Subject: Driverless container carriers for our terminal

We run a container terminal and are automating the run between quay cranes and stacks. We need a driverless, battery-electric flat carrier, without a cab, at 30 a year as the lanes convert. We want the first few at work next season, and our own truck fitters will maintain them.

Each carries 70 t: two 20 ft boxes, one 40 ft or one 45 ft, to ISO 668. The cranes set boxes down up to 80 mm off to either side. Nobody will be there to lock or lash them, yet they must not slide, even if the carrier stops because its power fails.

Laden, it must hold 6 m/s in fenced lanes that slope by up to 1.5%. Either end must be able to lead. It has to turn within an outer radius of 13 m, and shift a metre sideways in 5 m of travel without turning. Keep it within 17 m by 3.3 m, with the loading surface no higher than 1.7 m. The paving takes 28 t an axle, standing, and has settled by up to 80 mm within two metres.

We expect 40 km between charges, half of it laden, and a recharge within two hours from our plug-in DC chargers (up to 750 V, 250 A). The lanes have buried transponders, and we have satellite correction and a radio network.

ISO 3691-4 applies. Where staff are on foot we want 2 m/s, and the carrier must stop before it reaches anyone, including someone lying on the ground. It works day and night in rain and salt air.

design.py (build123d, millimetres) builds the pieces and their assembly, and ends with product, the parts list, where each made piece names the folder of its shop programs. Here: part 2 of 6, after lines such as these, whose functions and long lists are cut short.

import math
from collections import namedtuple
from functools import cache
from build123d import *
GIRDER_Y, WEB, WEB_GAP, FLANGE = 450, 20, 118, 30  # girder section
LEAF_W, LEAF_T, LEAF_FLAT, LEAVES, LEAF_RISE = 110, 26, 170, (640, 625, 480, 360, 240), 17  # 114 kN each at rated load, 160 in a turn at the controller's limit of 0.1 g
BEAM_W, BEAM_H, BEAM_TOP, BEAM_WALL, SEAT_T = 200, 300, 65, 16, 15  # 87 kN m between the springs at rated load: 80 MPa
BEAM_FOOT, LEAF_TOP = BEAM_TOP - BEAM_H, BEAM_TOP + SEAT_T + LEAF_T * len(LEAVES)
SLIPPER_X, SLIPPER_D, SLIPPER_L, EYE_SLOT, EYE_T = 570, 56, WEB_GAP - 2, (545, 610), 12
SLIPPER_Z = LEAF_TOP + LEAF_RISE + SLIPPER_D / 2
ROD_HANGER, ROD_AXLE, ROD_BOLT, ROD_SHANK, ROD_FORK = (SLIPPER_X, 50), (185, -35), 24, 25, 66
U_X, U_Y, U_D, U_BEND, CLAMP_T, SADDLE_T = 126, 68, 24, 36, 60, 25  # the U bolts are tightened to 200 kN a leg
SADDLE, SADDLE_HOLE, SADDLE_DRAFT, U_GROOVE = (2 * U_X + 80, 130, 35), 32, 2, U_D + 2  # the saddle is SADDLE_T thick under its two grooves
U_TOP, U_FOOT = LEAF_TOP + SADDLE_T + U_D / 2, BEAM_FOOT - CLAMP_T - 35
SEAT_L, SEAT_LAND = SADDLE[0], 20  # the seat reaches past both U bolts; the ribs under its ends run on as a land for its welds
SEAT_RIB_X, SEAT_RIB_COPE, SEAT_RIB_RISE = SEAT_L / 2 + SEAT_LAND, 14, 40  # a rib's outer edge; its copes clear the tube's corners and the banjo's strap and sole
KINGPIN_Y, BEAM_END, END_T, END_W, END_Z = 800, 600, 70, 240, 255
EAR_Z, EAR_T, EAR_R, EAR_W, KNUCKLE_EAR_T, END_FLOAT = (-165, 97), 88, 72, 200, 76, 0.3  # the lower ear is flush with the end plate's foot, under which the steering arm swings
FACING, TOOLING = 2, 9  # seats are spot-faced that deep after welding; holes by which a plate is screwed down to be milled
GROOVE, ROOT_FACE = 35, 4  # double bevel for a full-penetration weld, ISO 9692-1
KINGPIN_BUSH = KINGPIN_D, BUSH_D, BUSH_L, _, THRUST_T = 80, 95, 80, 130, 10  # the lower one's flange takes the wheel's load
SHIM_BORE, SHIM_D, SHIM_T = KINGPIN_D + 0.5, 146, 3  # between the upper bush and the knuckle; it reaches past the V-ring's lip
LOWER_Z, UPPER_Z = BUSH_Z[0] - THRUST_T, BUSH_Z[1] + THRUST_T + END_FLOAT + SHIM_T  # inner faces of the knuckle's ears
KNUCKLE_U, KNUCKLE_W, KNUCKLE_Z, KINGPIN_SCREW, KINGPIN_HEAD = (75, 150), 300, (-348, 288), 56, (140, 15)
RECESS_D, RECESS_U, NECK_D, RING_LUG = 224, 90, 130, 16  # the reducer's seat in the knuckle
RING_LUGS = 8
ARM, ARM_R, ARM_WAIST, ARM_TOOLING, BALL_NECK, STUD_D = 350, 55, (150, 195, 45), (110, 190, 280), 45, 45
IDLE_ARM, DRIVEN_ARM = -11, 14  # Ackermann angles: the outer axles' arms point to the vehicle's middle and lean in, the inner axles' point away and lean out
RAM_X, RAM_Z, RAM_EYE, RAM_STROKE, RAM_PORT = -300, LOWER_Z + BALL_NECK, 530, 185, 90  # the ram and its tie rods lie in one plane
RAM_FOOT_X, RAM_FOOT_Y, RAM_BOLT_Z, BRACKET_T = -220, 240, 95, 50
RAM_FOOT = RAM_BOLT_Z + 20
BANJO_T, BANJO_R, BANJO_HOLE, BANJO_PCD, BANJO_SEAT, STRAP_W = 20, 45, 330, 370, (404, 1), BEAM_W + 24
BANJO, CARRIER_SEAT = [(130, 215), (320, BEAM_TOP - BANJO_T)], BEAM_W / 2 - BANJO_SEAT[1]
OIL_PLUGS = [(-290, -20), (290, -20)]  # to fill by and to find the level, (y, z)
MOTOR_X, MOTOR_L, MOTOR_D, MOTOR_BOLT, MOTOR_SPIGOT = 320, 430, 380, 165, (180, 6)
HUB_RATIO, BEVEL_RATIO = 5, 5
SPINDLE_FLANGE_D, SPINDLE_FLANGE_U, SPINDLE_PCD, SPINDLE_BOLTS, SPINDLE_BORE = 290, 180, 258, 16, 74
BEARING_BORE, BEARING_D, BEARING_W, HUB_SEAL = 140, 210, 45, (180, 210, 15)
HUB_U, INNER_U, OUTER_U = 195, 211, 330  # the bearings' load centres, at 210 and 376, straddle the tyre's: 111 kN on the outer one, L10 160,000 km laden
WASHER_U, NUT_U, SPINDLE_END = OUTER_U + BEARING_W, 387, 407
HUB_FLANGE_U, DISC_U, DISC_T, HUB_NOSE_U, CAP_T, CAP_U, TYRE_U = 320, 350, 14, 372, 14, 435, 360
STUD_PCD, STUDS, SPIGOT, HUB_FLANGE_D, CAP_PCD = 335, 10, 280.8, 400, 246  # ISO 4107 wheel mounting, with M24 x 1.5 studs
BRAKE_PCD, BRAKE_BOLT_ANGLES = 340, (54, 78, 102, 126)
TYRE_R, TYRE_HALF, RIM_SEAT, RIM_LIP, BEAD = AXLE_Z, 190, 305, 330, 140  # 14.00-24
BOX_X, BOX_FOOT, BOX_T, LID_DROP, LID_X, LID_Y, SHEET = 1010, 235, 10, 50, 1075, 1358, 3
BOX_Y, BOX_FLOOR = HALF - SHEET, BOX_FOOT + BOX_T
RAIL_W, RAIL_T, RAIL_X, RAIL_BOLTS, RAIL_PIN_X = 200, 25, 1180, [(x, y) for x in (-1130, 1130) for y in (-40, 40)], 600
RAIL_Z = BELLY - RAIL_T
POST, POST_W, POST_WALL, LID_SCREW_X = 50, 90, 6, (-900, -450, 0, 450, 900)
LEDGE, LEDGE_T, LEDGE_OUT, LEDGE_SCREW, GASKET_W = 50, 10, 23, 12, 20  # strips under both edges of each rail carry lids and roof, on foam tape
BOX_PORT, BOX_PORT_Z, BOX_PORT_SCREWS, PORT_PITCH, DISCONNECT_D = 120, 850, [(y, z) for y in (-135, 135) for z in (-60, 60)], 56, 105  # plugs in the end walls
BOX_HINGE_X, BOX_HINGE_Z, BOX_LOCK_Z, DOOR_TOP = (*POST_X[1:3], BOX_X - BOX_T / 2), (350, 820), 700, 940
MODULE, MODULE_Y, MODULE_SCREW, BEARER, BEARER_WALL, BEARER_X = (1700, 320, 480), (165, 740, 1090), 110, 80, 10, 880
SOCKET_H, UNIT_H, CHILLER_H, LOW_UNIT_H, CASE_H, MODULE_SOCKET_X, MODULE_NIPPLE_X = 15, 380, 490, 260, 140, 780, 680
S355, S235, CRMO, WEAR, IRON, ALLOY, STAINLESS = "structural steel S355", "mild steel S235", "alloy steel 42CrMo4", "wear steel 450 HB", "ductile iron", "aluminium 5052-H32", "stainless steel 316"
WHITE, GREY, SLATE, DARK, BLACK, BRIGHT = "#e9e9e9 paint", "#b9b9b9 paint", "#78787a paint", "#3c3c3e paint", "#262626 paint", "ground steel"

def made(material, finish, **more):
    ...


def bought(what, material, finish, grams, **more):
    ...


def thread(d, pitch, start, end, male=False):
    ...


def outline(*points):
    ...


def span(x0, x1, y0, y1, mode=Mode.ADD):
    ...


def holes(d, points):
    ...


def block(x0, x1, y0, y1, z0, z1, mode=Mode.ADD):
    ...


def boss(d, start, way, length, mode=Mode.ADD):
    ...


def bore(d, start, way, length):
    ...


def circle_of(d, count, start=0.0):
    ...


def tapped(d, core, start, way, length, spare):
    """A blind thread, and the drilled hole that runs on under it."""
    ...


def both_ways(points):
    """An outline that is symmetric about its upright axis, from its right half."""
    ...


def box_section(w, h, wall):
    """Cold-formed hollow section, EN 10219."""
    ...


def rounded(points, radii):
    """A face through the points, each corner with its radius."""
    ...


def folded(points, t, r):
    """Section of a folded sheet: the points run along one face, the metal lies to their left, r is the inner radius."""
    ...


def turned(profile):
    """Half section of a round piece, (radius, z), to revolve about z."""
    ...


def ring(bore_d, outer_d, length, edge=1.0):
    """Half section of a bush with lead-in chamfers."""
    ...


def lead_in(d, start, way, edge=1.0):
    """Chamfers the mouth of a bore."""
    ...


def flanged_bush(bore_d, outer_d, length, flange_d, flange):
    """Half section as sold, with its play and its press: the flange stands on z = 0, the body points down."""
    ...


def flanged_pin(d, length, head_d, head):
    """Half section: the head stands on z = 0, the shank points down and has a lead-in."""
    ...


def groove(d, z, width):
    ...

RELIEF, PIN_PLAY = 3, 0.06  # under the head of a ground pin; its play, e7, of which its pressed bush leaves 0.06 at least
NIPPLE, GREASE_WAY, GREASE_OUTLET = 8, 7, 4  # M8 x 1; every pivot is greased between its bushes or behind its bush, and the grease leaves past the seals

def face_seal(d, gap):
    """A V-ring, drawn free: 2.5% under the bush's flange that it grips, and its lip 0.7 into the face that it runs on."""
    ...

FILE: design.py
@bought("adjustable torque rod with rubber-bushed eyes for M24 bolts, 150 kN", "steel", BLACK, 11000)
def make_torque_rod():
    length = math.dist(ROD_HANGER, ROD_AXLE)
    with BuildPart() as p:
        boss(50, (0, 0, 0), (1, 0, 0), length)
        for x, fork in ((0, ROD_FORK), (length, WEB_GAP)):
            boss(70, (x, 0.5 - fork / 2, 0), (0, 1, 0), fork - 1)  # the bolt draws the fork onto it
            bore(ROD_SHANK + 0.1, (x, -fork / 2, 0), (0, 1, 0), fork)
    return p.part


def camber(x):
    """Height of the spring over its middle, as fitted."""
    t = min(max((x - LEAF_FLAT) / (LEAVES[2] - LEAF_FLAT), 0), 1)
    return LEAF_RISE * t * t * (3 - 2 * t)


@bought("slipper leaf spring with slotted eyes, 5 leaves 110 x 26, 1,140 span, 18 t", "spring steel", BLACK, 110000)
def make_leaf_spring():
    stations = sorted({LEAF_FLAT, 205, 300, 420, *LEAVES})
    half = [(x, camber(x)) for x in stations]
    for k, (end, next_end) in enumerate(zip(LEAVES, (*LEAVES[1:], LEAF_FLAT)), 1):
        half += [(x, camber(x) - k * LEAF_T) for x in reversed(stations) if next_end <= x <= end]
    with BuildPart() as p:
        with BuildSketch(Plane.XZ):
            outline(*both_ways(half))
            with Locations(*((side * sum(EYE_SLOT) / 2, SLIPPER_Z - LEAF_TOP) for side in (-1, 1))):
                SlotCenterToCenter(EYE_SLOT[1] - EYE_SLOT[0], SLIPPER_D + 2 * EYE_T)
                SlotCenterToCenter(EYE_SLOT[1] - EYE_SLOT[0], SLIPPER_D + 0.4, mode=Mode.SUBTRACT)
        extrude(amount=LEAF_W / 2, both=True)
        boss(24, (0, 0, -LEAF_T * len(LEAVES)), (0, 0, -1), 8)  # the centre bolt's head locates it on the seat
        boss(30, (0, 0, 0), (0, 0, 1), 18)  # and its nut the saddle
    return p.part


@made(S355, BLACK)
def make_spring_seat():
    with BuildPart() as p:
        with BuildSketch():
            Rectangle(SEAT_L, LEAF_W)
            holes(25, [(0, 0)])
        extrude(amount=SEAT_T)
    return p.part


def seat_rib(*nose):
    """A plate on the beam's side, flush with its top and foot, that stands between the spring seat and the clamp plate. The corners of its nose run upward."""
    side, low, high = BEAM_W / 2, BEAM_FOOT + SEAT_RIB_RISE, BEAM_TOP - SEAT_RIB_RISE
    cope = side + SEAT_RIB_COPE
    corners = [(cope, high + SEAT_RIB_COPE), (side, high), (side, low), (cope, low - SEAT_RIB_COPE), (cope, BEAM_FOOT), (SEAT_RIB_X, BEAM_FOOT), *nose, (SEAT_RIB_X, BEAM_TOP), (cope, BEAM_TOP)]
    return rounded(corners, [SEAT_RIB_COPE, 0, 0, SEAT_RIB_COPE, 0, 0, *[35] * len(nose)])


@made(S355, BLACK)
def make_seat_rib():  # two on the rocker's side of each seat; on the other side the rod lugs do their job
    with BuildPart() as p:
        with BuildSketch(Plane.XZ):
            add(seat_rib())
        extrude(amount=WEB / 2, both=True)
    return p.part


@made(IRON, BLACK)
def make_saddle():  # cast; each U bolt lies in a groove that follows both of its bends
    r, flare, lean = U_GROOVE / 2, math.radians(10), math.tan(math.radians(SADDLE_DRAFT))
    top, low = SADDLE_T + r, -10
    leg = U_Y + r - U_D / 2 - top * lean
    with BuildPart() as p:
        with BuildSketch():
            RectangleRounded(*SADDLE[:2], 12)
        extrude(amount=SADDLE[2], taper=SADDLE_DRAFT)
        revolve(turned([(0, 0), (SADDLE_HOLE / 2, 0), (SADDLE_HOLE / 2 + SADDLE[2] * lean, SADDLE[2]), (0, SADDLE[2])]), mode=Mode.SUBTRACT)
        chamfer(p.edges().group_by(Axis.Z)[-1], 2)
        for x in (-U_X, U_X):
            foot = leg + (top - low) * lean
            with BuildLine() as path:
                FilletPolyline((x, -foot, low), (x, -leg, top), (x, leg, top), (x, foot, low), radius=U_BEND + r - U_D / 2)
            with BuildSketch(Plane((x, -foot, low), (1, 0, 0), (0, lean, 1))):
                Circle(r)
                u, v = r * math.cos(flare), r * math.sin(flare)
                outline((u, v), (-u, v), (-u - U_D * math.tan(flare), v - U_D), (u + U_D * math.tan(flare), v - U_D))
            sweep(path=path.line, mode=Mode.SUBTRACT)
    return p.part


@made(CRMO, "blackened steel", threads=[thread(U_D, 3, (0, y, U_FOOT - U_TOP), (0, y, U_FOOT - U_TOP + 60), True) for y in (-U_Y, U_Y)])
def make_u_bolt():
    with BuildPart() as p:
        with BuildLine() as path:
            FilletPolyline((0, -U_Y, U_FOOT - U_TOP), (0, -U_Y, 0), (0, U_Y, 0), (0, U_Y, U_FOOT - U_TOP), radius=U_BEND)
        with BuildSketch(Plane((0, -U_Y, U_FOOT - U_TOP))):
            Circle(U_D / 2)
        sweep(path=path.line)
    return p.part


@made(S355, BLACK)
def make_clamp_plate():
    with BuildPart() as p:
        with BuildSketch():
            RectangleRounded(2 * U_X + 60, 2 * U_Y + 60, 30)
            holes(U_D + 1, [(x, y) for x in (-U_X, U_X) for y in (-U_Y, U_Y)])
        extrude(amount=CLAMP_T)
    return p.part


@made(S355, BLACK)
def make_rod_lug():  # on the beam's side, between the legs of the U bolt
    x, z = ROD_AXLE
    with BuildPart() as p:
        with BuildSketch(Plane.XZ):
            add(seat_rib((x + 40, z - 40), (x + 40, z + 40)))
            holes(ROD_SHANK, [ROD_AXLE])
        extrude(amount=WEB / 2, both=True)
    return p.part


# ======== Axle beams
BANJO_LINE = both_ways([(BEAM_END, BANJO[1][1]), *BANJO[::-1]])[::-1]
SOLE_Z = BEAM_FOOT + BANJO_T  # inside of the housing's floor


@made(S355, BLACK)
def make_axle_tube():
    with BuildPart() as p:
        with BuildSketch(Plane.XZ):
            box_section(BEAM_W, BEAM_H, BEAM_WALL)
        extrude(amount=BEAM_END, both=True)
    return p.part


@made(S355, BLACK)
def make_banjo_face():  # its seat, bore and threads are cut after welding
    with BuildPart() as p:
        with BuildSketch(Plane.YZ):
            add(rounded([*BANJO_LINE, (BEAM_END, SOLE_Z), (-BEAM_END, SOLE_Z)], [0, BANJO_R + BANJO_T, BANJO_R, BANJO_R, BANJO_R + BANJO_T]))
            holes(BANJO_HOLE, [(0, 0)])
            holes(12, circle_of(BANJO_PCD, 8, 22.5))  # M12
            holes(16, OIL_PLUGS)  # M16 x 1.5
        extrude(amount=-BANJO_T)
        bore(BANJO_SEAT[0], (0, 0, 0), (-1, 0, 0), BANJO_SEAT[1])
        lead_in(BANJO_HOLE, (-BANJO_SEAT[1], 0, 0), (-1, 0, 0))
    return p.part


@made(S355, BLACK)
def make_banjo_strap():  # stands proud of the faces, as a land for their fillets
    with BuildPart() as p:
        with BuildSketch(Plane.YZ):
            add(folded(BANJO_LINE, BANJO_T, BANJO_R))
        extrude(amount=STRAP_W / 2, both=True)
        bore(16, (0, 0, BANJO[0][1]), (0, 0, 1), BANJO_T)  # M16 x 1.5, breather
    return p.part


@made(S355, BLACK)
def make_banjo_sole():  # one flat plate, as it is in tension
    with BuildPart() as p:
        with BuildSketch():
            Rectangle(STRAP_W, 2 * BEAM_END)
            holes(16, [(0, 0)])  # M16 x 1.5, drain
        extrude(amount=BANJO_T)
    return p.part


@made(S355, BLACK)
def make_banjo_baffle():  # props the strap's kink
    with BuildPart() as p:
        with BuildSketch(Plane.XZ) as s:
            span(BANJO_T - BEAM_W / 2, BEAM_W / 2 - BANJO_T, SOLE_Z, BANJO[1][1])
            chamfer(s.vertices(), 15)  # lets oil and air by
            holes(60, [(0, 0)])
        extrude(amount=-BANJO_T)
    return p.part


@bought("screw plug DIN908 M16x1.5 with sealing ring", "steel", "zinc steel", 22, threads=[thread(16, 1.5, (0, 0, 0), (0, 0, -12), True)])
def make_oil_plug():
    with BuildPart() as p:
        boss(16, (0, 0, 0), (0, 0, -1), 12)
        boss(21, (0, 0, 0), (0, 0, 1), 3)
        with BuildSketch(Plane.XY.offset(3)):
            RegularPolygon(4, 6, major_radius=False)
        extrude(amount=-7.5, mode=Mode.SUBTRACT)
    return p.part


@bought("axle breather M16 x 1.5 with sealing ring", "brass", "brass", 45, threads=[thread(16, 1.5, (0, 0, 0), (0, 0, -12), True)])
def make_breather():
    with BuildPart() as p:
        with BuildSketch():
            RegularPolygon(11, 6, major_radius=False)
        extrude(amount=8)
        boss(16, (0, 0, -12), (0, 0, 1), 36)
    return p.part


BOWL_T, BOWL_R, BOWL_RIM = 3, 10, 200
BOWL = [(0, 0), (110, 0), (160, 80), (BOWL_RIM, 80)]  # inside of the bowl, (radius, z)


@made("steel DC01", BLACK)
def make_banjo_cover():
    with BuildPart() as p:
        with BuildSketch(Plane.XZ):
            add(folded(BOWL[::-1], BOWL_T, BOWL_R))
        revolve()
        for x, y in circle_of(BANJO_PCD, 8, 22.5):
            bore(13.5, (x, y, BOWL[-1][1]), (0, 0, -1), BOWL_T)
    return p.part


SENSOR_SCREW_X, SHAFT_SEAL, SUN_SEAL, NEEDLES, KNUCKLE_CAP = 20, (50, 80, 10), (50, 62, 7), (50, 58, 25), (NECK_D, 12)
NEEDLE_SEAT, SHAFT_WAY = SHAFT_SEAL[2] + 2 + NEEDLES[2], 54  # from the end plate's face: seal, then the half shaft's bearing
NEEDLE_CUP = NEEDLES[1] + 0.08  # a drawn cup is made over size, and is held by its press
END_TOOLING = [(x, z) for x in (-90, 90) for z in (215, 240)]


@made(S355, BLACK)
def make_axle_end_plate():  # a 16 mm fillet runs all round the beam; bored after welding, with the ears
    face = (0, END_T / 2, 0)
    with BuildPart() as p:
        with BuildSketch(Plane.XZ):
            Rectangle(END_W, 2 * END_Z)
            holes(SHAFT_WAY, [(0, 0)])
            holes(TOOLING, END_TOOLING)
        extrude(amount=END_T / 2, both=True)
        bore(NEEDLES[1], face, (0, -1, 0), NEEDLE_SEAT)
        bore(SHAFT_SEAL[1], face, (0, -1, 0), SHAFT_SEAL[2])
        lead_in(SHAFT_SEAL[1], face, (0, -1, 0))
        lead_in(NEEDLES[1], (0, END_T / 2 - SHAFT_SEAL[2], 0), (0, -1, 0))
        for x in (-SENSOR_SCREW_X, SENSOR_SCREW_X):
            tapped(8, 6.8, (x, 0, END_Z), (0, 0, -1), 16, 6)  # M8
    return p.part


def ear(root):
    """A lug round the kingpin that widens along its tangents to its root, at that distance along y."""
    half = EAR_W / 2
    angle = math.atan2(abs(root), half) - math.acos(EAR_R / math.hypot(root, half))
    tangent = (EAR_R * math.cos(angle), math.copysign(EAR_R, root) * math.sin(angle))
    Circle(EAR_R)
    outline(*both_ways([tangent, (half, root)] if root > 0 else [(half, root), tangent]))


def groove_sizes(t):
    """How deep each bevel goes into a plate's thickness, and how far along its face."""
    deep = (t - ROOT_FACE) / 2
    return deep, deep * math.tan(math.radians(GROOVE))


def weld_groove(root, low, high):
    """Bevels an ear's root from both faces. The weld, which is not drawn, fills both grooves; the weldment is stress-relieved, and then faced and bored."""
    deep, long = groove_sizes(high - low)
    toe = root - math.copysign(long, root)
    with BuildSketch(Plane.YZ) as s:
        outline((toe, low), (root, low), (root, low + deep))
        outline((toe, high), (root, high), (root, high - deep))
    extrude(s.sketch, amount=ARM_WAIST[0], both=True, mode=Mode.SUBTRACT)


EAR_ROOT, EAR_SEAT, STUD_SEAT, EAR_TOOLING = BEAM_END + END_T - KINGPIN_Y, 148, 70, [(x, y) for x in (-65, 65) for y in (-62, -85)]
KINGPIN_CAP = BUSH_D + 0.09, 10, 3  # as sold, with its press; depth, wall
EAR_FLANK = math.atan2(-EAR_ROOT, EAR_W / 2) - math.acos(EAR_R / math.hypot(EAR_ROOT, EAR_W / 2))  # the lean of an ear's flanks, in radians
EAR_NIPPLE = Plane(Vector(math.cos(EAR_FLANK), -math.sin(EAR_FLANK)) * EAR_R + Vector(-math.sin(EAR_FLANK), -math.cos(EAR_FLANK)) * 8 + (0, 0, KINGPIN_CAP[1] + NIPPLE / 2),
                   z_dir=(math.cos(EAR_FLANK), -math.sin(EAR_FLANK), 0))  # opens between the bush and its cap


@made(S355, BLACK)
def make_axle_ear():  # the lower one takes 16 kN m and 117 kN at its root: 68 MPa
    with BuildPart() as p:
        with BuildSketch():
            ear(EAR_ROOT)
            holes(BUSH_D, [(0, 0)])
            holes(TOOLING, EAR_TOOLING)
        extrude(amount=EAR_T + FACING)
        weld_groove(EAR_ROOT, 0, EAR_T + FACING)
        bore(EAR_SEAT, (0, 0, EAR_T), (0, 0, 1), FACING)
        lead_in(BUSH_D, (0, 0, EAR_T), (0, 0, -1))
        bore(NIPPLE, EAR_NIPPLE.origin, -EAR_NIPPLE.z_dir, EAR_R / 2)
    return p.part


@bought("V-ring seal for a 130 mm flange, 10 mm fitted, NBR", "rubber NBR", "black rubber", 20)
def make_kingpin_seal():
    with BuildPart() as p:
        revolve(turned(face_seal(KINGPIN_BUSH[3], THRUST_T + END_FLOAT)))
    return p.part


@bought("steel cup plug 95 x 10, 3 thick, zinc plated", "steel", "zinc steel", 215)
def make_kingpin_cap():  # pressed in with sealant, rim first; it stands the grease gun's pressure
    r, (depth, wall) = KINGPIN_CAP[0] / 2, KINGPIN_CAP[1:]
    with BuildPart() as p:
        revolve(turned([(0, 0), (r, 0), (r, depth - 2), (r - 0.5, depth), (r - wall, depth), (r - wall, wall), (0, wall)]))
    return p.part


@bought("flanged bronze bush with grease grooves 80 x 95 x 80, flange 130 x 10", "bronze", "bronze", 1900)
def make_kingpin_bush():
    with BuildPart() as p:
        revolve(turned(flanged_bush(*KINGPIN_BUSH)))
    return p.part


def needle_cup():
    revolve(turned(ring(NEEDLES[0] + 0.04, NEEDLE_CUP, NEEDLES[2], 0.8)))


@bought("drawn cup needle bearing HK5025, 50 x 58 x 25", "bearing steel 100Cr6", BRIGHT, 90)
def make_shaft_bearing():
    with BuildPart() as p:
        needle_cup()
    return p.part


@made(S355, BLACK)
def make_ram_bracket():
    side, low = -BEAM_W / 2, BEAM_FOOT + 45
    with BuildPart() as p:
        with BuildSketch(Plane.XZ):
            outline((side - 30, low), (side, low), (side, BEAM_TOP - 40), (RAM_FOOT_X, RAM_Z + RAM_FOOT), (RAM_FOOT_X, RAM_Z - RAM_FOOT), (RAM_FOOT_X + 50, RAM_Z - RAM_FOOT))
        extrude(amount=BRACKET_T / 2, both=True)
        for z in (-RAM_BOLT_Z, RAM_BOLT_Z):
            tapped(16, 14, (RAM_FOOT_X, 0, RAM_Z + z), (1, 0, 0), 26, 8)  # M16
    return p.part


# ======== Knuckle and steering
KINGPIN_PROFILE = flanged_pin(KINGPIN_D - PIN_PLAY, KNUCKLE_EAR_T + BUSH_L + 4, *KINGPIN_HEAD)
KINGPIN_SCREWS = [(-KINGPIN_SCREW, 0), (KINGPIN_SCREW, 0)]
SPINDLE_HOLES = circle_of(SPINDLE_PCD, SPINDLE_BOLTS, 180 / SPINDLE_BOLTS)
BRAKE_BOLTS = [at for angle in BRAKE_BOLT_ANGLES for at in circle_of(BRAKE_PCD, 2, angle)]
KNUCKLE_T, KNUCKLE_SEAT, KNUCKLE_TAPER, KNUCKLE_TOOLING = 80, 464, 230, [(x, y) for x in (-132, 132) for y in (-210, 210)]


@made(CRMO, "blackened steel")
def make_kingpin():
    head = KINGPIN_HEAD[1]
    with BuildPart() as p:
        revolve(turned(KINGPIN_PROFILE))
        groove(KINGPIN_D - 1, -RELIEF, RELIEF)
        for x, y in KINGPIN_SCREWS:
            bore(13.5, (x, y, 0), (0, 0, 1), head)
        tapped(10, 8.5, (0, 0, head), (0, 0, -1), 14, 6)  # M10, for the puller or the sensor's magnet
    return p.part


@made(STAINLESS, "stainless steel")
def make_kingpin_shim():  # greased; captive on the upper kingpin
    with BuildPart() as p:
        with BuildSketch():
            Circle(SHIM_D / 2)
            holes(SHIM_BORE, [(0, 0)])
        extrude(amount=SHIM_T)
    return p.part


@made(S355, BLACK)
def make_knuckle_plate():  # z = u, y points down; faced, bored and tapped after welding, from the kingpin bores
    (back, face), (low, high) = KNUCKLE_U, KNUCKLE_Z
    with BuildPart() as p:
        with BuildSketch(Plane.XY.offset(back)):
            outline(*both_ways([(EAR_W / 2 + 25, -high), (KNUCKLE_W / 2, -KNUCKLE_TAPER), (KNUCKLE_W / 2, KNUCKLE_TAPER), (EAR_W / 2 + 25, -low)]))
            holes(NECK_D, [(0, 0)])
            holes(TOOLING, KNUCKLE_TOOLING)
        extrude(amount=KNUCKLE_T)
        bore(KNUCKLE_SEAT, (0, 0, face), (0, 0, 1), KNUCKLE_T)  # for the spindle and the brake
        bore(RECESS_D, (0, 0, face), (0, 0, -1), face - RECESS_U)
        lead_in(RECESS_D, (0, 0, face), (0, 0, -1))
        for x, y in circle_of(RECESS_D, RING_LUGS):
            bore(RING_LUG, (x, y, face), (0, 0, -1), face - RECESS_U)  # for the ring gear's lugs
        for x, y in SPINDLE_HOLES:
            tapped(16, 14, (x, y, face), (0, 0, -1), 30, 8)  # M16
        for x, y in BRAKE_BOLTS:
            tapped(20, 17.5, (x, y, face), (0, 0, -1), 34, 10)  # M20
    return p.part


def knuckle_ear(lean=None):
    """With an arm that leans by that angle, if one is given."""
    with BuildSketch(Plane.XY.offset(-FACING)) as s:
        ear(KNUCKLE_U[0])
        if lean is not None:
            ball, (near, far, waist) = Vector(ball_at(lean)), ARM_WAIST
            across = Vector(ball.Y, -ball.X) * (ARM_R / ARM)
            outline((0, -EAR_R), (0, KNUCKLE_U[0]), (-EAR_W / 2, KNUCKLE_U[0]), (-near, waist), (-far, waist), ball + across, ball - across, (-far, min(ball.Y, 0) / 2 - 65))
            with Locations(ball):
                Circle(ARM_R)
            holes(STUD_D, [ball])
            holes(TOOLING, [ball_at(lean, reach) for reach in ARM_TOOLING])
        holes(KINGPIN_D, [(0, 0)])
        holes(12, KINGPIN_SCREWS)  # M12
    extrude(s.sketch, amount=KNUCKLE_EAR_T + 2 * FACING)
    weld_groove(KNUCKLE_U[0], -FACING, KNUCKLE_EAR_T + FACING)
    for z, way in ((0, 1), (KNUCKLE_EAR_T, -1)):
        bore(EAR_SEAT, (0, 0, z), (0, 0, -way), FACING)
        lead_in(KINGPIN_D, (0, 0, z), (0, 0, way))
        if lean is not None:
            bore(STUD_SEAT, (*ball_at(lean), z), (0, 0, -way), FACING)
            block(-EAR_SEAT / 2, 0, -ARM, 0, *sorted((z, z - way * FACING)), Mode.SUBTRACT)  # the bush's flange slides in here


def ball_at(lean, reach=ARM):
    return -reach * math.cos(math.radians(lean)), reach * math.sin(math.radians(lean))


@made(S355, BLACK)
def make_knuckle_ear():
    with BuildPart() as p:
        knuckle_ear()
    return p.part


@made(S355, BLACK)
def make_steering_arm():  # of an outer axle
    with BuildPart() as p:
        knuckle_ear(IDLE_ARM)
    return p.part


@made(S355, BLACK)
def make_driven_steering_arm():
    with BuildPart() as p:
        knuckle_ear(DRIVEN_ARM)
    return p.part


RAM = "double-rod steering cylinder 110/63 x 370, 16 MPa, 102 kN, foot mounted, with lock valves and two adjustable tie rods"
RAM_BORE, RAM_ROD, STUD_END = 110, 63, BALL_NECK + KNUCKLE_EAR_T


@bought(RAM, "steel", BLACK, 40000)
def make_ram_barrel():
    foot, key = RAM_FOOT_X - RAM_X, RAM_FOOT_Y - BRACKET_T / 2 - 0.5
    with BuildPart() as p:
        boss(RAM_BORE + 25, (0, -RAM_FOOT_Y - 25, 0), (0, 1, 0), 2 * RAM_FOOT_Y + 50)
        for y in (-RAM_FOOT_Y, RAM_FOOT_Y):
            block(foot - 25, foot, y - 25, y + 25, -RAM_FOOT, RAM_FOOT)
            boss(34, (0, y, 0), (-1, 0, 0), RAM_PORT)  # oil port
            for z in (-RAM_BOLT_Z, RAM_BOLT_Z):
                bore(17.5, (foot, y, z), (-1, 0, 0), 25)
        for y in (-key, key - 30):
            block(40, foot + 15, y, y + 30, -40, 40)  # thrust key, shimmed against its bracket
        bore(RAM_BORE, (0, -RAM_STROKE - 30, 0), (0, 1, 0), 2 * RAM_STROKE + 60)
        bore(RAM_ROD + 0.1, (0, -300, 0), (0, 1, 0), 600)
    return p.part


@bought(RAM, "steel, hard chromed", "chrome", 33000)
def make_ram_rod():
    with BuildPart() as p:
        boss(RAM_ROD, (0, 60 - RAM_EYE, 0), (0, 1, 0), 2 * RAM_EYE - 120)
        boss(RAM_BORE - 0.1, (0, -30, 0), (0, 1, 0), 60)  # piston
        for side in (-1, 1):
            with Locations((0, side * (RAM_EYE - 16), 0)):
                Box(76, 108, 96)  # fork
            with Locations((0, side * RAM_EYE, 0)):
                Box(76, 90, 52.2, mode=Mode.SUBTRACT)
                Cylinder(STUD_D / 2, 96)
    return p.part


def tie_line(lean):
    """From the ram's fork to the arm's ball."""
    return Vector(ball_at(lean)) + Vector(-RAM_X, KINGPIN_Y - RAM_EYE)


def tie_rod(lean):
    length = tie_line(lean).length
    boss(45, (0, 0, 0), (1, 0, 0), length)
    boss(76, (0, 0, -26), (0, 0, 1), 52)
    bore(STUD_D + 0.1, (0, 0, -26), (0, 0, 1), 52)
    boss(90, (length, 0, -32), (0, 0, 1), 64)
    bore(STUD_D + 6, (length, 0, 0), (0, 0, -1), 32)
    bore(64.1, (length, 0, -20.05), (0, 0, 1), 40.1)


@bought(RAM, "steel", BLACK, 5500)
def make_tie_rod():
    with BuildPart() as p:
        tie_rod(IDLE_ARM)
    return p.part


@bought(RAM, "steel", BLACK, 7300)
def make_long_tie_rod():
    with BuildPart() as p:
        tie_rod(DRIVEN_ARM)
    return p.part


@bought(RAM, "steel", "blackened steel", 2500, threads=[thread(30, 2, (0, 0, STUD_END - 2), (0, 0, STUD_END + 34), True)])
def make_ball_stud():
    with BuildPart() as p:
        boss(64, (0, 0, -20), (0, 0, 1), 40)  # the ball
        boss(STUD_D - PIN_PLAY, (0, 0, 0), (0, 0, 1), STUD_END - 2)
        boss(64, (0, 0, BALL_NECK - 8), (0, 0, 1), 8)  # collar
        boss(30, (0, 0, 0), (0, 0, 1), STUD_END + 34)
    return p.part


@bought("self-locking flange nut M30 x 2, class 10", "steel", "zinc steel", 280, threads=[thread(30, 2, (0, 0, 0), (0, 0, 30))])
def make_stud_nut():
    with BuildPart() as p:
        with BuildSketch():
            RegularPolygon(23, 6, major_radius=False)
        extrude(amount=30)
        boss(62, (0, 0, 0), (0, 0, 1), 6)
        bore(30, (0, 0, 0), (0, 0, 1), 30)
    return p.part


ANGLE_SENSOR = "contactless absolute angle sensor 24 V, two separate channels with a socket each: CAN, and CANopen Safety, PL d"
KINGPIN_TOP = UPPER_Z + KNUCKLE_EAR_T + KINGPIN_HEAD[1]
SENSOR_Z, SENSOR_SOCKET_Y = KINGPIN_TOP + 38, 12  # underside of its bracket


@made(S235, BLACK)
def make_sensor_bracket():
    foot, rise = BEAM_END - KINGPIN_Y, SENSOR_Z - END_Z
    with BuildPart() as p:
        with BuildSketch(Plane.YZ):
            add(folded([(foot, 0), (foot + END_T, 0), (foot + END_T, rise), (35, rise)], 4, 4))
        extrude(amount=35, both=True)
        for x in (-SENSOR_SCREW_X, SENSOR_SCREW_X):
            bore(9, (x, foot + END_T / 2, 0), (0, 0, 1), 4)
            bore(6.6, (x, 0, rise), (0, 0, 1), 4)
    return p.part


@bought(ANGLE_SENSOR, "aluminium", "black plastic", 140, threads=[thread(6, 1, (x, 0, 0), (x, 0, -12)) for x in (-SENSOR_SCREW_X, SENSOR_SCREW_X)])
def make_angle_sensor():
    with BuildPart() as p:
        boss(56, (0, 0, 0), (0, 0, -1), 26)
        for y in (-SENSOR_SOCKET_Y, SENSOR_SOCKET_Y):
            boss(14, (0, y, -13), (1, 0, 0), 45)  # M12 socket
        for x in (-SENSOR_SCREW_X, SENSOR_SCREW_X):
            bore(6, (x, 0, 0), (0, 0, -1), 12)
    return p.part


@bought("magnet carrier M10 for the angle sensor", "stainless steel", "steel", 30, threads=[thread(10, 1.5, (0, 0, 0), (0, 0, -10), True)])
def make_sensor_magnet():
    with BuildPart() as p:
        with BuildSketch():
            RegularPolygon(11, 6, major_radius=False)
        extrude(amount=10.5)
        boss(10, (0, 0, 0), (0, 0, -1), 10)
    return p.part


# ======== Hub: round pieces have z = u
SPINDLE_AF, SPINDLE_THREAD, THREAD_RELIEF = 120, (110, 2), (107, NUT_U - 4, 4)
CUP_R, CONE_R = BEARING_D / 2 - 0.045, BEARING_BORE / 2 - 0.02  # the cups are pressed into the hub; the cones slide on the spindle, so that the nut sets them
PILOT_R, PILOT_U, RING_R, SEAL_R = RECESS_D / 2 - 0.02, KNUCKLE_U[1] - 5, 104, HUB_SEAL[0] / 2  # the spindle's pilot centres it and clamps the ring gear
CARRIER_HUB, CARRIER_END = 100, 196  # the planet carrier's hub reaches into the spindle
SPINDLE_PROFILE = [(RING_R, PILOT_U), (PILOT_R - 1, PILOT_U), (PILOT_R, PILOT_U + 1), (PILOT_R, KNUCKLE_U[1]), (SPINDLE_FLANGE_D / 2, KNUCKLE_U[1]),
                   (SPINDLE_FLANGE_D / 2, SPINDLE_FLANGE_U), (SEAL_R + 8, SPINDLE_FLANGE_U), (SEAL_R + 2, SPINDLE_FLANGE_U + 3), (SEAL_R, SPINDLE_FLANGE_U + 8),
                   (SEAL_R, INNER_U - 3), (SEAL_R - 1, INNER_U), (CONE_R + 1.5, INNER_U), (CONE_R, INNER_U + 1.5), (CONE_R, WASHER_U - 4), (69.2, WASHER_U - 1),
                   (69.2, THREAD_RELIEF[1]), (55, THREAD_RELIEF[1]), (55, SPINDLE_END - 2), (53, SPINDLE_END), (SPINDLE_BORE / 2 + 1, SPINDLE_END), (SPINDLE_BORE / 2, SPINDLE_END - 1),
                   (SPINDLE_BORE / 2, CARRIER_END + 12), (CARRIER_HUB / 2 + 2, CARRIER_END + 1), (CARRIER_HUB / 2 + 2, KNUCKLE_U[1]), (RING_R, KNUCKLE_U[1])]
HUB_BARREL, HUB_WAIST, DRUM_PILOT = [(122, HUB_U), (134, 296), (142, 304)], 97, 142  # as cast, with its draft
HUB_RIB, RIB_FILLET, HUB_RIB_HOLES = [(HUB_WAIST, 303), (77, 303), (75, 301), (75, 285), (77, 283), (HUB_WAIST, 283)], 3, circle_of(172, 8)  # a dam keeps the grease at each bearing
HUB_PROFILE = [(CUP_R + 1, HUB_U), *HUB_BARREL, (DRUM_PILOT, HUB_FLANGE_U), (HUB_FLANGE_D / 2, HUB_FLANGE_U), (HUB_FLANGE_D / 2, DISC_U), (SPIGOT / 2, DISC_U),
               (SPIGOT / 2, HUB_NOSE_U - 1), (SPIGOT / 2 - 1, HUB_NOSE_U), (CUP_R + 1, HUB_NOSE_U), (CUP_R, HUB_NOSE_U - 1), (CUP_R, OUTER_U), (HUB_WAIST, OUTER_U),
               *HUB_RIB, (HUB_WAIST, INNER_U + BEARING_W), (CUP_R, INNER_U + BEARING_W), (CUP_R, HUB_U + 1)]
CAP_BOLTS, CAP_PILOT_U, CAP_FLOOR = circle_of(CAP_PCD, STUDS, 180 / STUDS), HUB_NOSE_U - 5, SPINDLE_END + 4
CAGE_ROOM = 101.5, OUTER_U + 48  # a 32028 wants 202 free for 11 beyond its cup; this leaves 203 for 14

HUB_CAP_PROFILE = [(CAGE_ROOM[0], CAP_PILOT_U), (CUP_R - 1, CAP_PILOT_U), (CUP_R - 0.05, CAP_PILOT_U + 1), (CUP_R - 0.05, HUB_NOSE_U), (139, HUB_NOSE_U), (139, HUB_NOSE_U + CAP_T - 1),
                   (138, HUB_NOSE_U + CAP_T), (95, HUB_NOSE_U + CAP_T), (95, CAP_U - 10), (85, CAP_U), (0, CAP_U), (0, CAP_FLOOR), (78, CAP_FLOOR), (78, NUT_U + 3),
                   (87, NUT_U + 3), (87, CAGE_ROOM[1]), CAGE_ROOM]


@made(CRMO, BRIGHT, threads=[thread(*SPINDLE_THREAD, (0, 0, NUT_U), (0, 0, SPINDLE_END), True)])
def make_spindle():  # quenched and tempered, its seats ground; bolted to the knuckle with 16 x M16, 10.9; 74 MPa at the inner cone
    with BuildPart() as p:
        revolve(turned(SPINDLE_PROFILE))
        groove(*THREAD_RELIEF)
        with BuildSketch(Plane.XY.offset(WASHER_U - 1)):  # a hexagon holds the keyed washer
            Circle(BEARING_BORE / 2)
            RegularPolygon(SPINDLE_AF / 2, 6, major_radius=False, mode=Mode.SUBTRACT)
        extrude(amount=NUT_U - WASHER_U, mode=Mode.SUBTRACT)
        for x, y in SPINDLE_HOLES:
            bore(17.5, (x, y, KNUCKLE_U[1]), (0, 0, 1), SPINDLE_FLANGE_U - KNUCKLE_U[1])
    return p.part


@made(IRON, BLACK)
def make_hub():  # one casting with its wheel flange, machined all over but for the barrel
    with BuildPart() as p:
        revolve(turned(HUB_PROFILE))
        fillet([e for e in p.edges().filter_by(GeomType.CIRCLE) if (round(e.radius), round(e.arc_center.Z)) in (HUB_RIB[0], HUB_RIB[-1])], RIB_FILLET)
        for x, y in circle_of(STUD_PCD, STUDS):
            bore(24, (x, y, HUB_FLANGE_U), (0, 0, 1), DISC_U - HUB_FLANGE_U)  # reamed for the studs
        for x, y in CAP_BOLTS:
            tapped(16, 14, (x, y, HUB_NOSE_U), (0, 0, -1), 30, 8)  # M16
        for x, y in HUB_RIB_HOLES:
            bore(TOOLING, (x, y, INNER_U), (0, 0, 1), OUTER_U - INNER_U)
    return p.part


def hub_cap():
    revolve(turned(HUB_CAP_PROFILE))
    for x, y in CAP_BOLTS:
        bore(17.5, (x, y, HUB_NOSE_U), (0, 0, 1), CAP_T)


@made(S355, BLACK)
def make_hub_cap():  # closes an undriven hub, which is packed with grease
    with BuildPart() as p:
        hub_cap()
    return p.part


@made(S355, "blackened steel")
def make_keyed_washer():  # keeps the cone's creep from the nut
    with BuildPart() as p:
        with BuildSketch():
            Circle(85)
            RegularPolygon(SPINDLE_AF / 2 + 0.4, 6, major_radius=False, mode=Mode.SUBTRACT)
        extrude(amount=NUT_U - WASHER_U)
    return p.part


BEARING, CUP_W = "taper roller bearing 32028, 140 x 210 x 45", 34


@bought(BEARING, "bearing steel 100Cr6", BRIGHT, 1450)
def make_bearing_cup():  # its back is on z = 0
    r = BEARING_D / 2
    with BuildPart() as p:
        revolve(turned([(r - 11, 0), (r, 0), (r, CUP_W), (r - 3.5, CUP_W)]))
    return p.part


@bought(BEARING, "bearing steel 100Cr6", BRIGHT, 3800)
def make_bearing_cone():  # with its rollers, its cage and its 175 mm rib
    a, b = BEARING_BORE / 2, BEARING_D / 2
    with BuildPart() as p:
        revolve(turned([(a, 0), (a + 8, 0), (a + 8, 2), (b - 10.6, 2), (b - 3.55, CUP_W), (b - 5, CUP_W), (b - 5, BEARING_W - 3), (a + 17.5, BEARING_W - 3), (a + 17.5, BEARING_W),
                        (a + 2, BEARING_W), (a, BEARING_W - 2)]))
    return p.part


def lip_seal(shaft, outer, width):
    """The lip is drawn free, 0.7 into the shaft that spreads it."""
    a, b = shaft / 2, outer / 2
    return [(a + 2, 0), (b, 0), (b, width), (b - 1.5, width), (b - 1.5, 2), (a + 4, 2), (a + 2, width - 2), (a - 0.7, width - 3)]


@bought("rotary shaft seal 180 x 210 x 15, NBR", "rubber NBR", "black rubber", 300)
def make_hub_seal():
    with BuildPart() as p:
        revolve(turned(lip_seal(*HUB_SEAL)))
    return p.part


@bought("rotary shaft seal 50 x 80 x 10, NBR", "rubber NBR", "black rubber", 45)
def make_shaft_seal():
    with BuildPart() as p:
        revolve(turned(lip_seal(*SHAFT_SEAL)))
    return p.part


def sealing_cap(d, width):
    """Shuts a bore where no shaft passes."""
    return [(0, 0), (d / 2, 0), (d / 2, width), (d / 2 - 2, width), (d / 2 - 2, 2), (0, 2)]


@bought("sealing cap 130 x 12, NBR on steel", "rubber NBR", "black rubber", 130)
def make_spindle_cap():
    with BuildPart() as p:
        revolve(turned(sealing_cap(*KNUCKLE_CAP)))
    return p.part


@bought("sealing cap 80 x 10, NBR on steel", "rubber NBR", "black rubber", 45)
def make_axle_cap():
    with BuildPart() as p:
        revolve(turned(sealing_cap(*SHAFT_SEAL[1:])))
    return p.part


@bought("bearing lock nut M110 x 2, 145 x 19, with locking screw", "steel", "blackened steel", 970, threads=[thread(*SPINDLE_THREAD, (0, 0, 0), (0, 0, 19))])
def make_spindle_nut():
    with BuildPart() as p:
        with BuildSketch():
            Circle(72.5)
            Circle(SPINDLE_THREAD[0] / 2, mode=Mode.SUBTRACT)
            with PolarLocations(72.5, 4):
                Rectangle(10, 12, mode=Mode.SUBTRACT)
        extrude(amount=19)
    return p.part


BRAKE = "drum brake 420 x 140, spring-applied, metered and released by oil, 20 kN m"
DRUM_WEB_U, ACTUATOR_X, ACTUATOR_D = HUB_FLANGE_U - 14, 180, 56


@bought(BRAKE + ": shoes on their back plate", "steel", BLACK, 30000)
def make_brake():
    u = KNUCKLE_U[1]
    with BuildPart() as p:
        with BuildSketch(Plane.XY.offset(u)):
            Circle(228)
            holes(SPINDLE_FLANGE_D + 10, [(0, 0)])
            holes(20.5, BRAKE_BOLTS)
        extrude(amount=12)
        with BuildSketch(Plane.XY.offset(u + 12)):  # two shoes
            Circle(209.3)
            Circle(190, mode=Mode.SUBTRACT)
            Rectangle(500, 90, mode=Mode.SUBTRACT)
        extrude(amount=140)
        boss(ACTUATOR_D, (ACTUATOR_X, 0, u + 70), (0, 0, -1), 170)  # spring actuator
        boss(40, (-ACTUATOR_X, 0, u), (0, 0, 1), 80)  # anchor
    return p.part


@bought(BRAKE + ": drum", "cast iron", BLACK, 39000)
def make_brake_drum():
    lip = KNUCKLE_U[1] + 15
    with BuildPart() as p:
        revolve(turned([(210, lip), (230, lip), (230, lip + 30), (226, lip + 30), (226, HUB_FLANGE_U), (DRUM_PILOT + 0.2, HUB_FLANGE_U), (DRUM_PILOT + 0.2, DRUM_WEB_U), (210, DRUM_WEB_U)]))
        for x, y in circle_of(STUD_PCD, STUDS):
            bore(24.5, (x, y, DRUM_WEB_U), (0, 0, 1), 14)
    return p.part


@bought("wheel stud M24 x 1.5 x 95, knurled, 10.9", "steel", "blackened steel", 395, threads=[thread(24, 1.5, (0, 0, 48), (0, 0, 95), True)])
def make_wheel_stud():
    with BuildPart() as p:
        revolve(turned([(0, -8), (18, -8), (18, 0), (12, 0), (12, 95), (0, 95)]))
    return p.part


@bought("wheel nut M24 x 1.5 with captive washer, DIN 74361-H", "steel", "blackened steel", 190, threads=[thread(24, 1.5, (0, 0, 0), (0, 0, 28))])
def make_wheel_nut():
    with BuildPart() as p:
        with BuildSketch():
            RegularPolygon(18, 6, major_radius=False)
        extrude(amount=28)
        boss(48, (0, 0, 0), (0, 0, 1), 6)
        bore(24, (0, 0, 0), (0, 0, 1), 28)
    return p.part


WHEEL = "port wheel: pneumatic tyre 14.00-24, 28 ply, 12.5 t at 25 km/h, on a 10.00-24 disc rim"


@bought(WHEEL, "steel", "#2b2b2b paint", 105000)
def make_rim():
    disc, seat, out = DISC_U - TYRE_U, RIM_SEAT - 12, BEAD + 12
    with BuildPart() as p:
        revolve(turned([(SPIGOT / 2 + 0.2, disc), (215, disc), (seat, disc + 32), (seat, -out), (RIM_LIP, -out), (RIM_LIP, -BEAD), (RIM_SEAT, -BEAD), (RIM_SEAT, BEAD), (RIM_LIP, BEAD),
                        (RIM_LIP, out + 8), (RIM_LIP - 8, out + 14), (RIM_SEAT + 6, out + 8), (RIM_SEAT + 2, out - 4), (seat + 4, out - 4), (seat + 2, out + 6), (seat - 10, out + 6),
                        (seat - 12, out - 25), (seat, out - 35), (seat, 95), (seat - 14, 85), (seat - 14, disc + 42), (212, disc + DISC_T), (SPIGOT / 2 + 0.2, disc + DISC_T)]))
        for x, y in circle_of(STUD_PCD, STUDS):
            bore(26, (x, y, disc), (0, 0, 1), DISC_T)
    return p.part


TYRE_SECTION = [(TYRE_R - 90, 140), (400, 140), (400, BEAD - 40), (RIM_SEAT, BEAD - 40), (RIM_SEAT, BEAD), (RIM_LIP + 2, BEAD), (385, TYRE_HALF), (TYRE_R, TYRE_HALF)]  # air chamber, bead, side wall
TYRE_RADII = [0, 0, 0, 0, 0, 0, 120, 115]


@bought(WHEEL, "rubber NR", "#414141 rubber", 195000)
def make_tyre():
    with BuildPart() as p:
        with BuildSketch(Plane.XZ):
            add(rounded([*TYRE_SECTION, *((r, -v) for r, v in TYRE_SECTION[::-1])], TYRE_RADII + TYRE_RADII[::-1]))
        revolve()
    return p.part


# ======== Drive: motor, differential, half shafts and a planetary reducer in each driven knuckle
HUB_GEAR = "planetary wheel reducer 5:1 with its sealed constant-velocity half shaft, flanged output shaft and oil plugs, 8 kN m rated, 20 peak"
NECK_U, PLANET_U, OUTPUT_D, OUTPUT_AF, BELL_D = 60, (RECESS_U + 7, PILOT_U - 6), 68, 56, 124
SUN_BEARING_U = NECK_U + SUN_SEAL[2] + 2


@bought(HUB_GEAR, "steel", "steel", 5500)
def make_ring_gear():
    neck, rim, floor, seat = NECK_D / 2 - 0.03, RECESS_D / 2 - 0.1, PLANET_U[0] - 1, SUN_BEARING_U + NEEDLES[2]
    with BuildPart() as p:
        revolve(turned([(SUN_SEAL[1] / 2, NECK_U), (45, NECK_U), (neck, KNUCKLE_U[0] + 3), (neck, RECESS_U), (rim, RECESS_U), (rim, PILOT_U), (RING_R, PILOT_U), (RING_R, floor), (26, floor),
                        (26, seat), (NEEDLE_CUP / 2, seat), (NEEDLE_CUP / 2, NECK_U + SUN_SEAL[2]), (SUN_SEAL[1] / 2, NECK_U + SUN_SEAL[2])]))
        for x, y in circle_of(RECESS_D, RING_LUGS):
            boss(RING_LUG - 0.1, (x, y, RECESS_U), (0, 0, 1), PILOT_U - RECESS_U)  # the lugs take its torque
    return p.part


@bought(HUB_GEAR, "bearing steel 100Cr6", BRIGHT, 90)
def make_sun_bearing():  # HK5025, in the reducer's oil
    with BuildPart() as p:
        needle_cup()
    return p.part


@bought(HUB_GEAR, "rubber NBR", "black rubber", 15)
def make_sun_seal():
    with BuildPart() as p:
        revolve(turned(lip_seal(*SUN_SEAL)))
    return p.part


@bought(HUB_GEAR, "steel", "steel", 10500)
def make_planet_carrier():
    disc = PLANET_U[1] + 1
    with BuildPart() as p:
        boss(2 * RING_R - 8, (0, 0, disc), (0, 0, 1), KNUCKLE_U[1] - 0.5 - disc)
        boss(CARRIER_HUB, (0, 0, disc), (0, 0, 1), CARRIER_END - disc)
        for x, y in circle_of(131, 4):
            boss(76, (x, y, PLANET_U[0]), (0, 0, 1), PLANET_U[1] - PLANET_U[0])  # planet
            boss(36, (x, y, PLANET_U[1]), (0, 0, 1), 1)
        with BuildSketch(Plane.XY.offset(KNUCKLE_U[1])):
            RegularPolygon(OUTPUT_AF / 2 + 0.02, 6, major_radius=False)
        extrude(amount=CARRIER_END - KNUCKLE_U[1], mode=Mode.SUBTRACT)
    return p.part


@bought(HUB_GEAR, "steel", BLACK, 16500)
def make_output_shaft():  # full-floating: its flange caps the hub and drives it
    with BuildPart() as p:
        hub_cap()
        boss(OUTPUT_D, (0, 0, CARRIER_END + 0.2), (0, 0, 1), CAP_FLOOR - CARRIER_END)
        with BuildSketch(Plane.XY.offset(KNUCKLE_U[1] + 2)):
            RegularPolygon(OUTPUT_AF / 2, 6, major_radius=False)
        extrude(amount=CARRIER_END - KNUCKLE_U[1])
    return p.part


@bought(HUB_GEAR, "steel", "steel", 5500)
def make_sun_shaft():  # hardened and ground
    sun = PLANET_U[0] - 0.9
    with BuildPart() as p:
        Sphere(BELL_D / 2)  # bell of the constant-velocity joint, packed with grease
        boss(NEEDLES[0], (0, 0, 45), (0, 0, 1), sun - 45)
        boss(54.5, (0, 0, sun), (0, 0, 1), PLANET_U[1] + 0.9 - sun)  # sun gear; its ends run on thrust washers in the oil
        revolve(turned([(0, 42.05), (42.05, 42.05), (42.05, -20), (56, -36), (56, -BELL_D), (0, -BELL_D)]), mode=Mode.SUBTRACT)  # its mouth clears the shaft at full lock
    return p.part


@bought(HUB_GEAR, "rubber CR", "black rubber", 250)
def make_joint_boot():  # a ball cup, stretched onto the half shaft; its lip wipes the bell, and covers the mouth at full lock
    r = BELL_D / 2
    with BuildPart() as p:
        with BuildSketch(Plane.XZ):
            Circle(r + 4)
            span(0, 26, -85, 0)
            Circle(r + 1, mode=Mode.SUBTRACT)
            outline((r - 1.6, 12), (r + 1, 7), (r + 2, 12))
            span(21.5, r + 4, -85, 12, Mode.INTERSECT)
        revolve()
    return p.part


SPLINE_AF, SPLINE_Y = 42, (44, 130)


@bought(HUB_GEAR, "steel", "steel", 13500)
def make_half_shaft():
    with BuildPart() as p:
        Sphere(42)
        boss(44, (0, 0, 0), (0, 0, -1), 110)
        boss(SHAFT_SEAL[0], (0, 0, -110), (0, 0, -1), KINGPIN_Y - SPLINE_Y[1] - 110)
        with BuildSketch(Plane.XY.offset(SPLINE_Y[0] - KINGPIN_Y)):
            RegularPolygon(SPLINE_AF / 2, 6, major_radius=False)
        extrude(amount=SPLINE_Y[1] - SPLINE_Y[0])
    return p.part


DIFFERENTIAL = "bevel differential gearbox 5:1, drop-in carrier, 7.5 kN m peak"
MOTOR_BOLTS = [(y, z) for y in (-MOTOR_BOLT, MOTOR_BOLT) for z in (-MOTOR_BOLT, MOTOR_BOLT)]


@bought(DIFFERENTIAL, "ductile iron", BLACK, 72000, threads=[thread(16, 2, (x, y, MOTOR_X), (x, y, MOTOR_X - 24)) for x, y in MOTOR_BOLTS])
def make_gear_carrier():  # z along the pinion, x along the axle
    face = CARRIER_SEAT
    with BuildPart() as p:
        revolve(turned([(156, face - 10), (BANJO_HOLE / 2 - 0.05, face - 10), (BANJO_HOLE / 2 - 0.05, face), (200, face), (200, face + 20), (168, face + 20), (168, 172), (85, 245),
                        (85, MOTOR_X - 24), (125, MOTOR_X - 24), (125, MOTOR_X), (46, MOTOR_X), (46, MOTOR_X - 14), (35.1, MOTOR_X - 14), (35.1, 170), (55, 170), (70, 240), (156, 165)]))
        with BuildSketch(Plane.XY.offset(MOTOR_X - 24)):
            for turn in (45, -45):
                SlotCenterToCenter(2 * math.sqrt(2) * MOTOR_BOLT, 56, rotation=turn)
            holes(16, MOTOR_BOLTS)
            holes(100, [(0, 0)])
        extrude(amount=24)
        bore(MOTOR_SPIGOT[0] + 0.04, (0, 0, MOTOR_X), (0, 0, -1), MOTOR_SPIGOT[1] + 1)  # centres the motor on the pinion
        lead_in(MOTOR_SPIGOT[0], (0, 0, MOTOR_X), (0, 0, -1))
        for x in (-130, 95):  # pedestals of the crown wheel's bearings
            block(x, x + 35, -60, 60, 0, 190)
            boss(144, (x, 0, 0), (1, 0, 0), 35)
        bore(100.1, (-140, 0, 0), (1, 0, 0), 280)
        for x, y in circle_of(BANJO_PCD, 8, 22.5):
            bore(13.5, (x, y, face), (0, 0, 1), 20)
    return p.part


@bought(DIFFERENTIAL, "steel", "steel", 31000)
def make_crown_wheel():  # with the differential's case and spider; z along the axle
    with BuildPart() as p:
        revolve(turned([(37.55, -124), (50, -124), (50, -94.9), (60, -94.9), (60, -72), (95, -72), (95, -62), (145, -62), (145, -0.5 - 145 / BEVEL_RATIO),
                        (100, -0.5 - 100 / BEVEL_RATIO), (95, -20), (95, 72),
                        (60, 72), (60, 94.9), (50, 94.9), (50, 124), (37.55, 124), (37.55, 56.2), (82, 56.2), (82, -56.2), (37.55, -56.2)]))
        boss(24, (-85, 0, 0), (1, 0, 0), 170)
        for way in (-1, 1):
            add(Solid.make_cone(27.5, 55.5, 28, Plane((28 * way, 0, 0), z_dir=(way, 0, 0))))
    return p.part


@bought(DIFFERENTIAL, "steel", "steel", 2900)
def make_side_gear():
    with BuildPart() as p:
        revolve(turned([(0, 28), (27.5, 28), (55.5, 56), (37.5, 56), (37.5, 124.1), (44, 124.1), (44, SPLINE_Y[1]), (0, SPLINE_Y[1])]))
        with BuildSketch(Plane.XY.offset(SPLINE_Y[0] - 0.2)):
            RegularPolygon(SPLINE_AF / 2 + 0.02, 6, major_radius=False)
        extrude(amount=SPLINE_Y[1], mode=Mode.SUBTRACT)
    return p.part


@bought(DIFFERENTIAL, "steel", "steel", 5200)
def make_pinion():
    with BuildPart() as p:
        revolve(turned([(0, 100), (100 / BEVEL_RATIO, 100), (145 / BEVEL_RATIO, 145), (25, 148), (25, 160), (45, 160), (45, 169.8), (35, 169.8),
                        (35, MOTOR_X - 13.8), (45, MOTOR_X - 13.8), (45, MOTOR_X - 2), (0, MOTOR_X - 2)]))
        with BuildSketch(Plane.XY.offset(MOTOR_X - 62)):
            RegularPolygon(20.02, 6, major_radius=False)
        extrude(amount=62, mode=Mode.SUBTRACT)
    return p.part


MOTOR = "permanent-magnet traction motor 110 kW, 614 V, 700 N m rated, 1,400 peak, liquid-cooled, with resolver"

MOTOR_PLUGS = {"phases": (40, 0, 225), "resolver": (10, -70, 225), "earth": (8, 70, 225), "coolant in": (24, -120, 0), "coolant out": (24, 120, 0)}  # lead's diameter and place
ENCODER_SCREWS, ENCODER_L = (-48, 48), 40


@bought(MOTOR, "aluminium", DARK, 165000, threads=[thread(6, 1, (x, 0, MOTOR_L), (x, 0, MOTOR_L - 14)) for x in ENCODER_SCREWS])
def make_motor_stator():
    r = MOTOR_D / 2
    with BuildPart() as p:
        with BuildSketch():
            RectangleRounded(MOTOR_D + 10, MOTOR_D + 10, 30)
            holes(17.5, MOTOR_BOLTS)
        extrude(amount=22)
        revolve(turned([(0, 22), (r, 22), (r, MOTOR_L - 50), (r - 25, MOTOR_L - 25), (70, MOTOR_L - 25), (70, MOTOR_L), (0, MOTOR_L)]))
        revolve(turned([(70, 0), (70, -MOTOR_SPIGOT[1]), (MOTOR_SPIGOT[0] / 2, -MOTOR_SPIGOT[1]), (MOTOR_SPIGOT[0] / 2, 0)]))  # spigot
        block(-110, 110, r - 40, r + 70, 200, 360)  # terminal box
        for d, x, y in MOTOR_PLUGS.values():
            boss(d + 10, (x, y, MOTOR_L - 75), (0, 0, 1), 75)
        bore(252, (0, 0, 60), (0, 0, 1), 290)
        bore(55.1, (0, 0, 0), (0, 0, 1), MOTOR_L)
        for x in ENCODER_SCREWS:
            bore(6, (x, 0, MOTOR_L), (0, 0, -1), 14)
    return p.part


@bought("bearingless safety encoder 24 V, two channels, PL d, IP67, with its magnet for the shaft's end", "aluminium", "black anodised aluminium", 600)
def make_speed_encoder():  # its nose seals the motor's bore and stands 2 off the shaft
    with BuildPart() as p:
        revolve(turned([(0, -18), (26.5, -18), (27.5, -17), (27.5, 0), (58, 0), (58, 6), (35, 6), (35, ENCODER_L - SOCKET_H), (9, ENCODER_L - SOCKET_H), (9, ENCODER_L), (0, ENCODER_L)]))
        for x in ENCODER_SCREWS:
            bore(6.6, (x, 0, 0), (0, 0, 1), 6)
    return p.part


@bought(MOTOR, "steel", "steel", 75000)
def make_motor_rotor():
    with BuildPart() as p:
        boss(55, (0, 0, 0), (0, 0, 1), MOTOR_L - 20)
        boss(250, (0, 0, 60.2), (0, 0, 1), 289.6)
        with BuildSketch():
            RegularPolygon(20, 6, major_radius=False)
        extrude(amount=-58)
    return p.part


# ======== Battery box
@made(S235, WHITE)
def make_box_floor():
    with BuildPart() as p:
        with BuildSketch():
            Rectangle(2 * (BOX_X - BOX_T), 2 * BOX_Y)
        extrude(amount=BOX_T)
    return p.part


@made(S235, GREY)
def make_box_wall():
    with BuildPart() as p:
        with BuildSketch(Plane.YZ):
            span(-BOX_Y, BOX_Y, BOX_FOOT, RAIL_Z)
            holes(BOX_PORT, [(0, BOX_PORT_Z)])
            holes(6, [(y, BOX_PORT_Z + z) for y, z in BOX_PORT_SCREWS])  # M6
        extrude(amount=BOX_T)
    return p.part


@made(S235, GREY)
def make_bearer():
    with BuildPart() as p:
        with BuildSketch(Plane.XZ):
            box_section(BEARER, BEARER, BEARER_WALL)
        extrude(amount=BOX_Y - POST - 5, both=True)
        for y in MODULE_Y:
            for dy in (-MODULE_SCREW, MODULE_SCREW):
                for side in (-1, 1):
                    bore(10, (0, side * y + dy, BEARER / 2), (0, 0, -1), BEARER_WALL)  # M10
    return p.part


@made(S235, GREY)
def make_door_post():
    with BuildPart() as p:
        with BuildSketch():
            box_section(POST_W, POST, POST_WALL)
        extrude(amount=DOOR_TOP - BOX_FLOOR)
    return p.part


@made(S235, GREY)
def make_door_header():
    with BuildPart() as p:
        with BuildSketch(Plane.YZ):
            box_section(POST, POST, POST_WALL)
        extrude(amount=BOX_X - BOX_T, both=True)
        for x in LID_SCREW_X:
            bore(6, (x, 0, POST / 2), (0, 0, -1), POST_WALL)  # M6
    return p.part


@made(S355, DARK)
def make_battery_rail():  # drilled after welding, from the same jig as the girders
    with BuildPart() as p:
        with BuildSketch():
            RectangleRounded(2 * RAIL_X, RAIL_W, 20)
            holes(24, RAIL_BOLTS)
            holes(16.5, [(-RAIL_PIN_X, 0), (RAIL_PIN_X, 0)])
        extrude(amount=RAIL_T)
    return p.part


@made(S235, DARK)
def make_rail_ledge():  # y = 0 lies under the rail's edge
    with BuildPart() as p:
        with BuildSketch():
            span(BOX_T - BOX_X, BOX_X - BOX_T, LEDGE_OUT - LEDGE, LEDGE_OUT)
            holes(6, [(x, LEDGE_SCREW) for x in LID_SCREW_X])  # M6
        extrude(amount=-LEDGE_T)
    return p.part


CENTRING_PIN_PROFILE = [(0, -20), (7, -20), (8, -19), (8, 0), (11, 0), (11, 15), (5, 45), (0, 45)]  # 1.5 of play a side in the girder


@made(S355, DARK)
def make_centring_pin():
    with BuildPart() as p:
        revolve(turned(CENTRING_PIN_PROFILE))
    return p.part
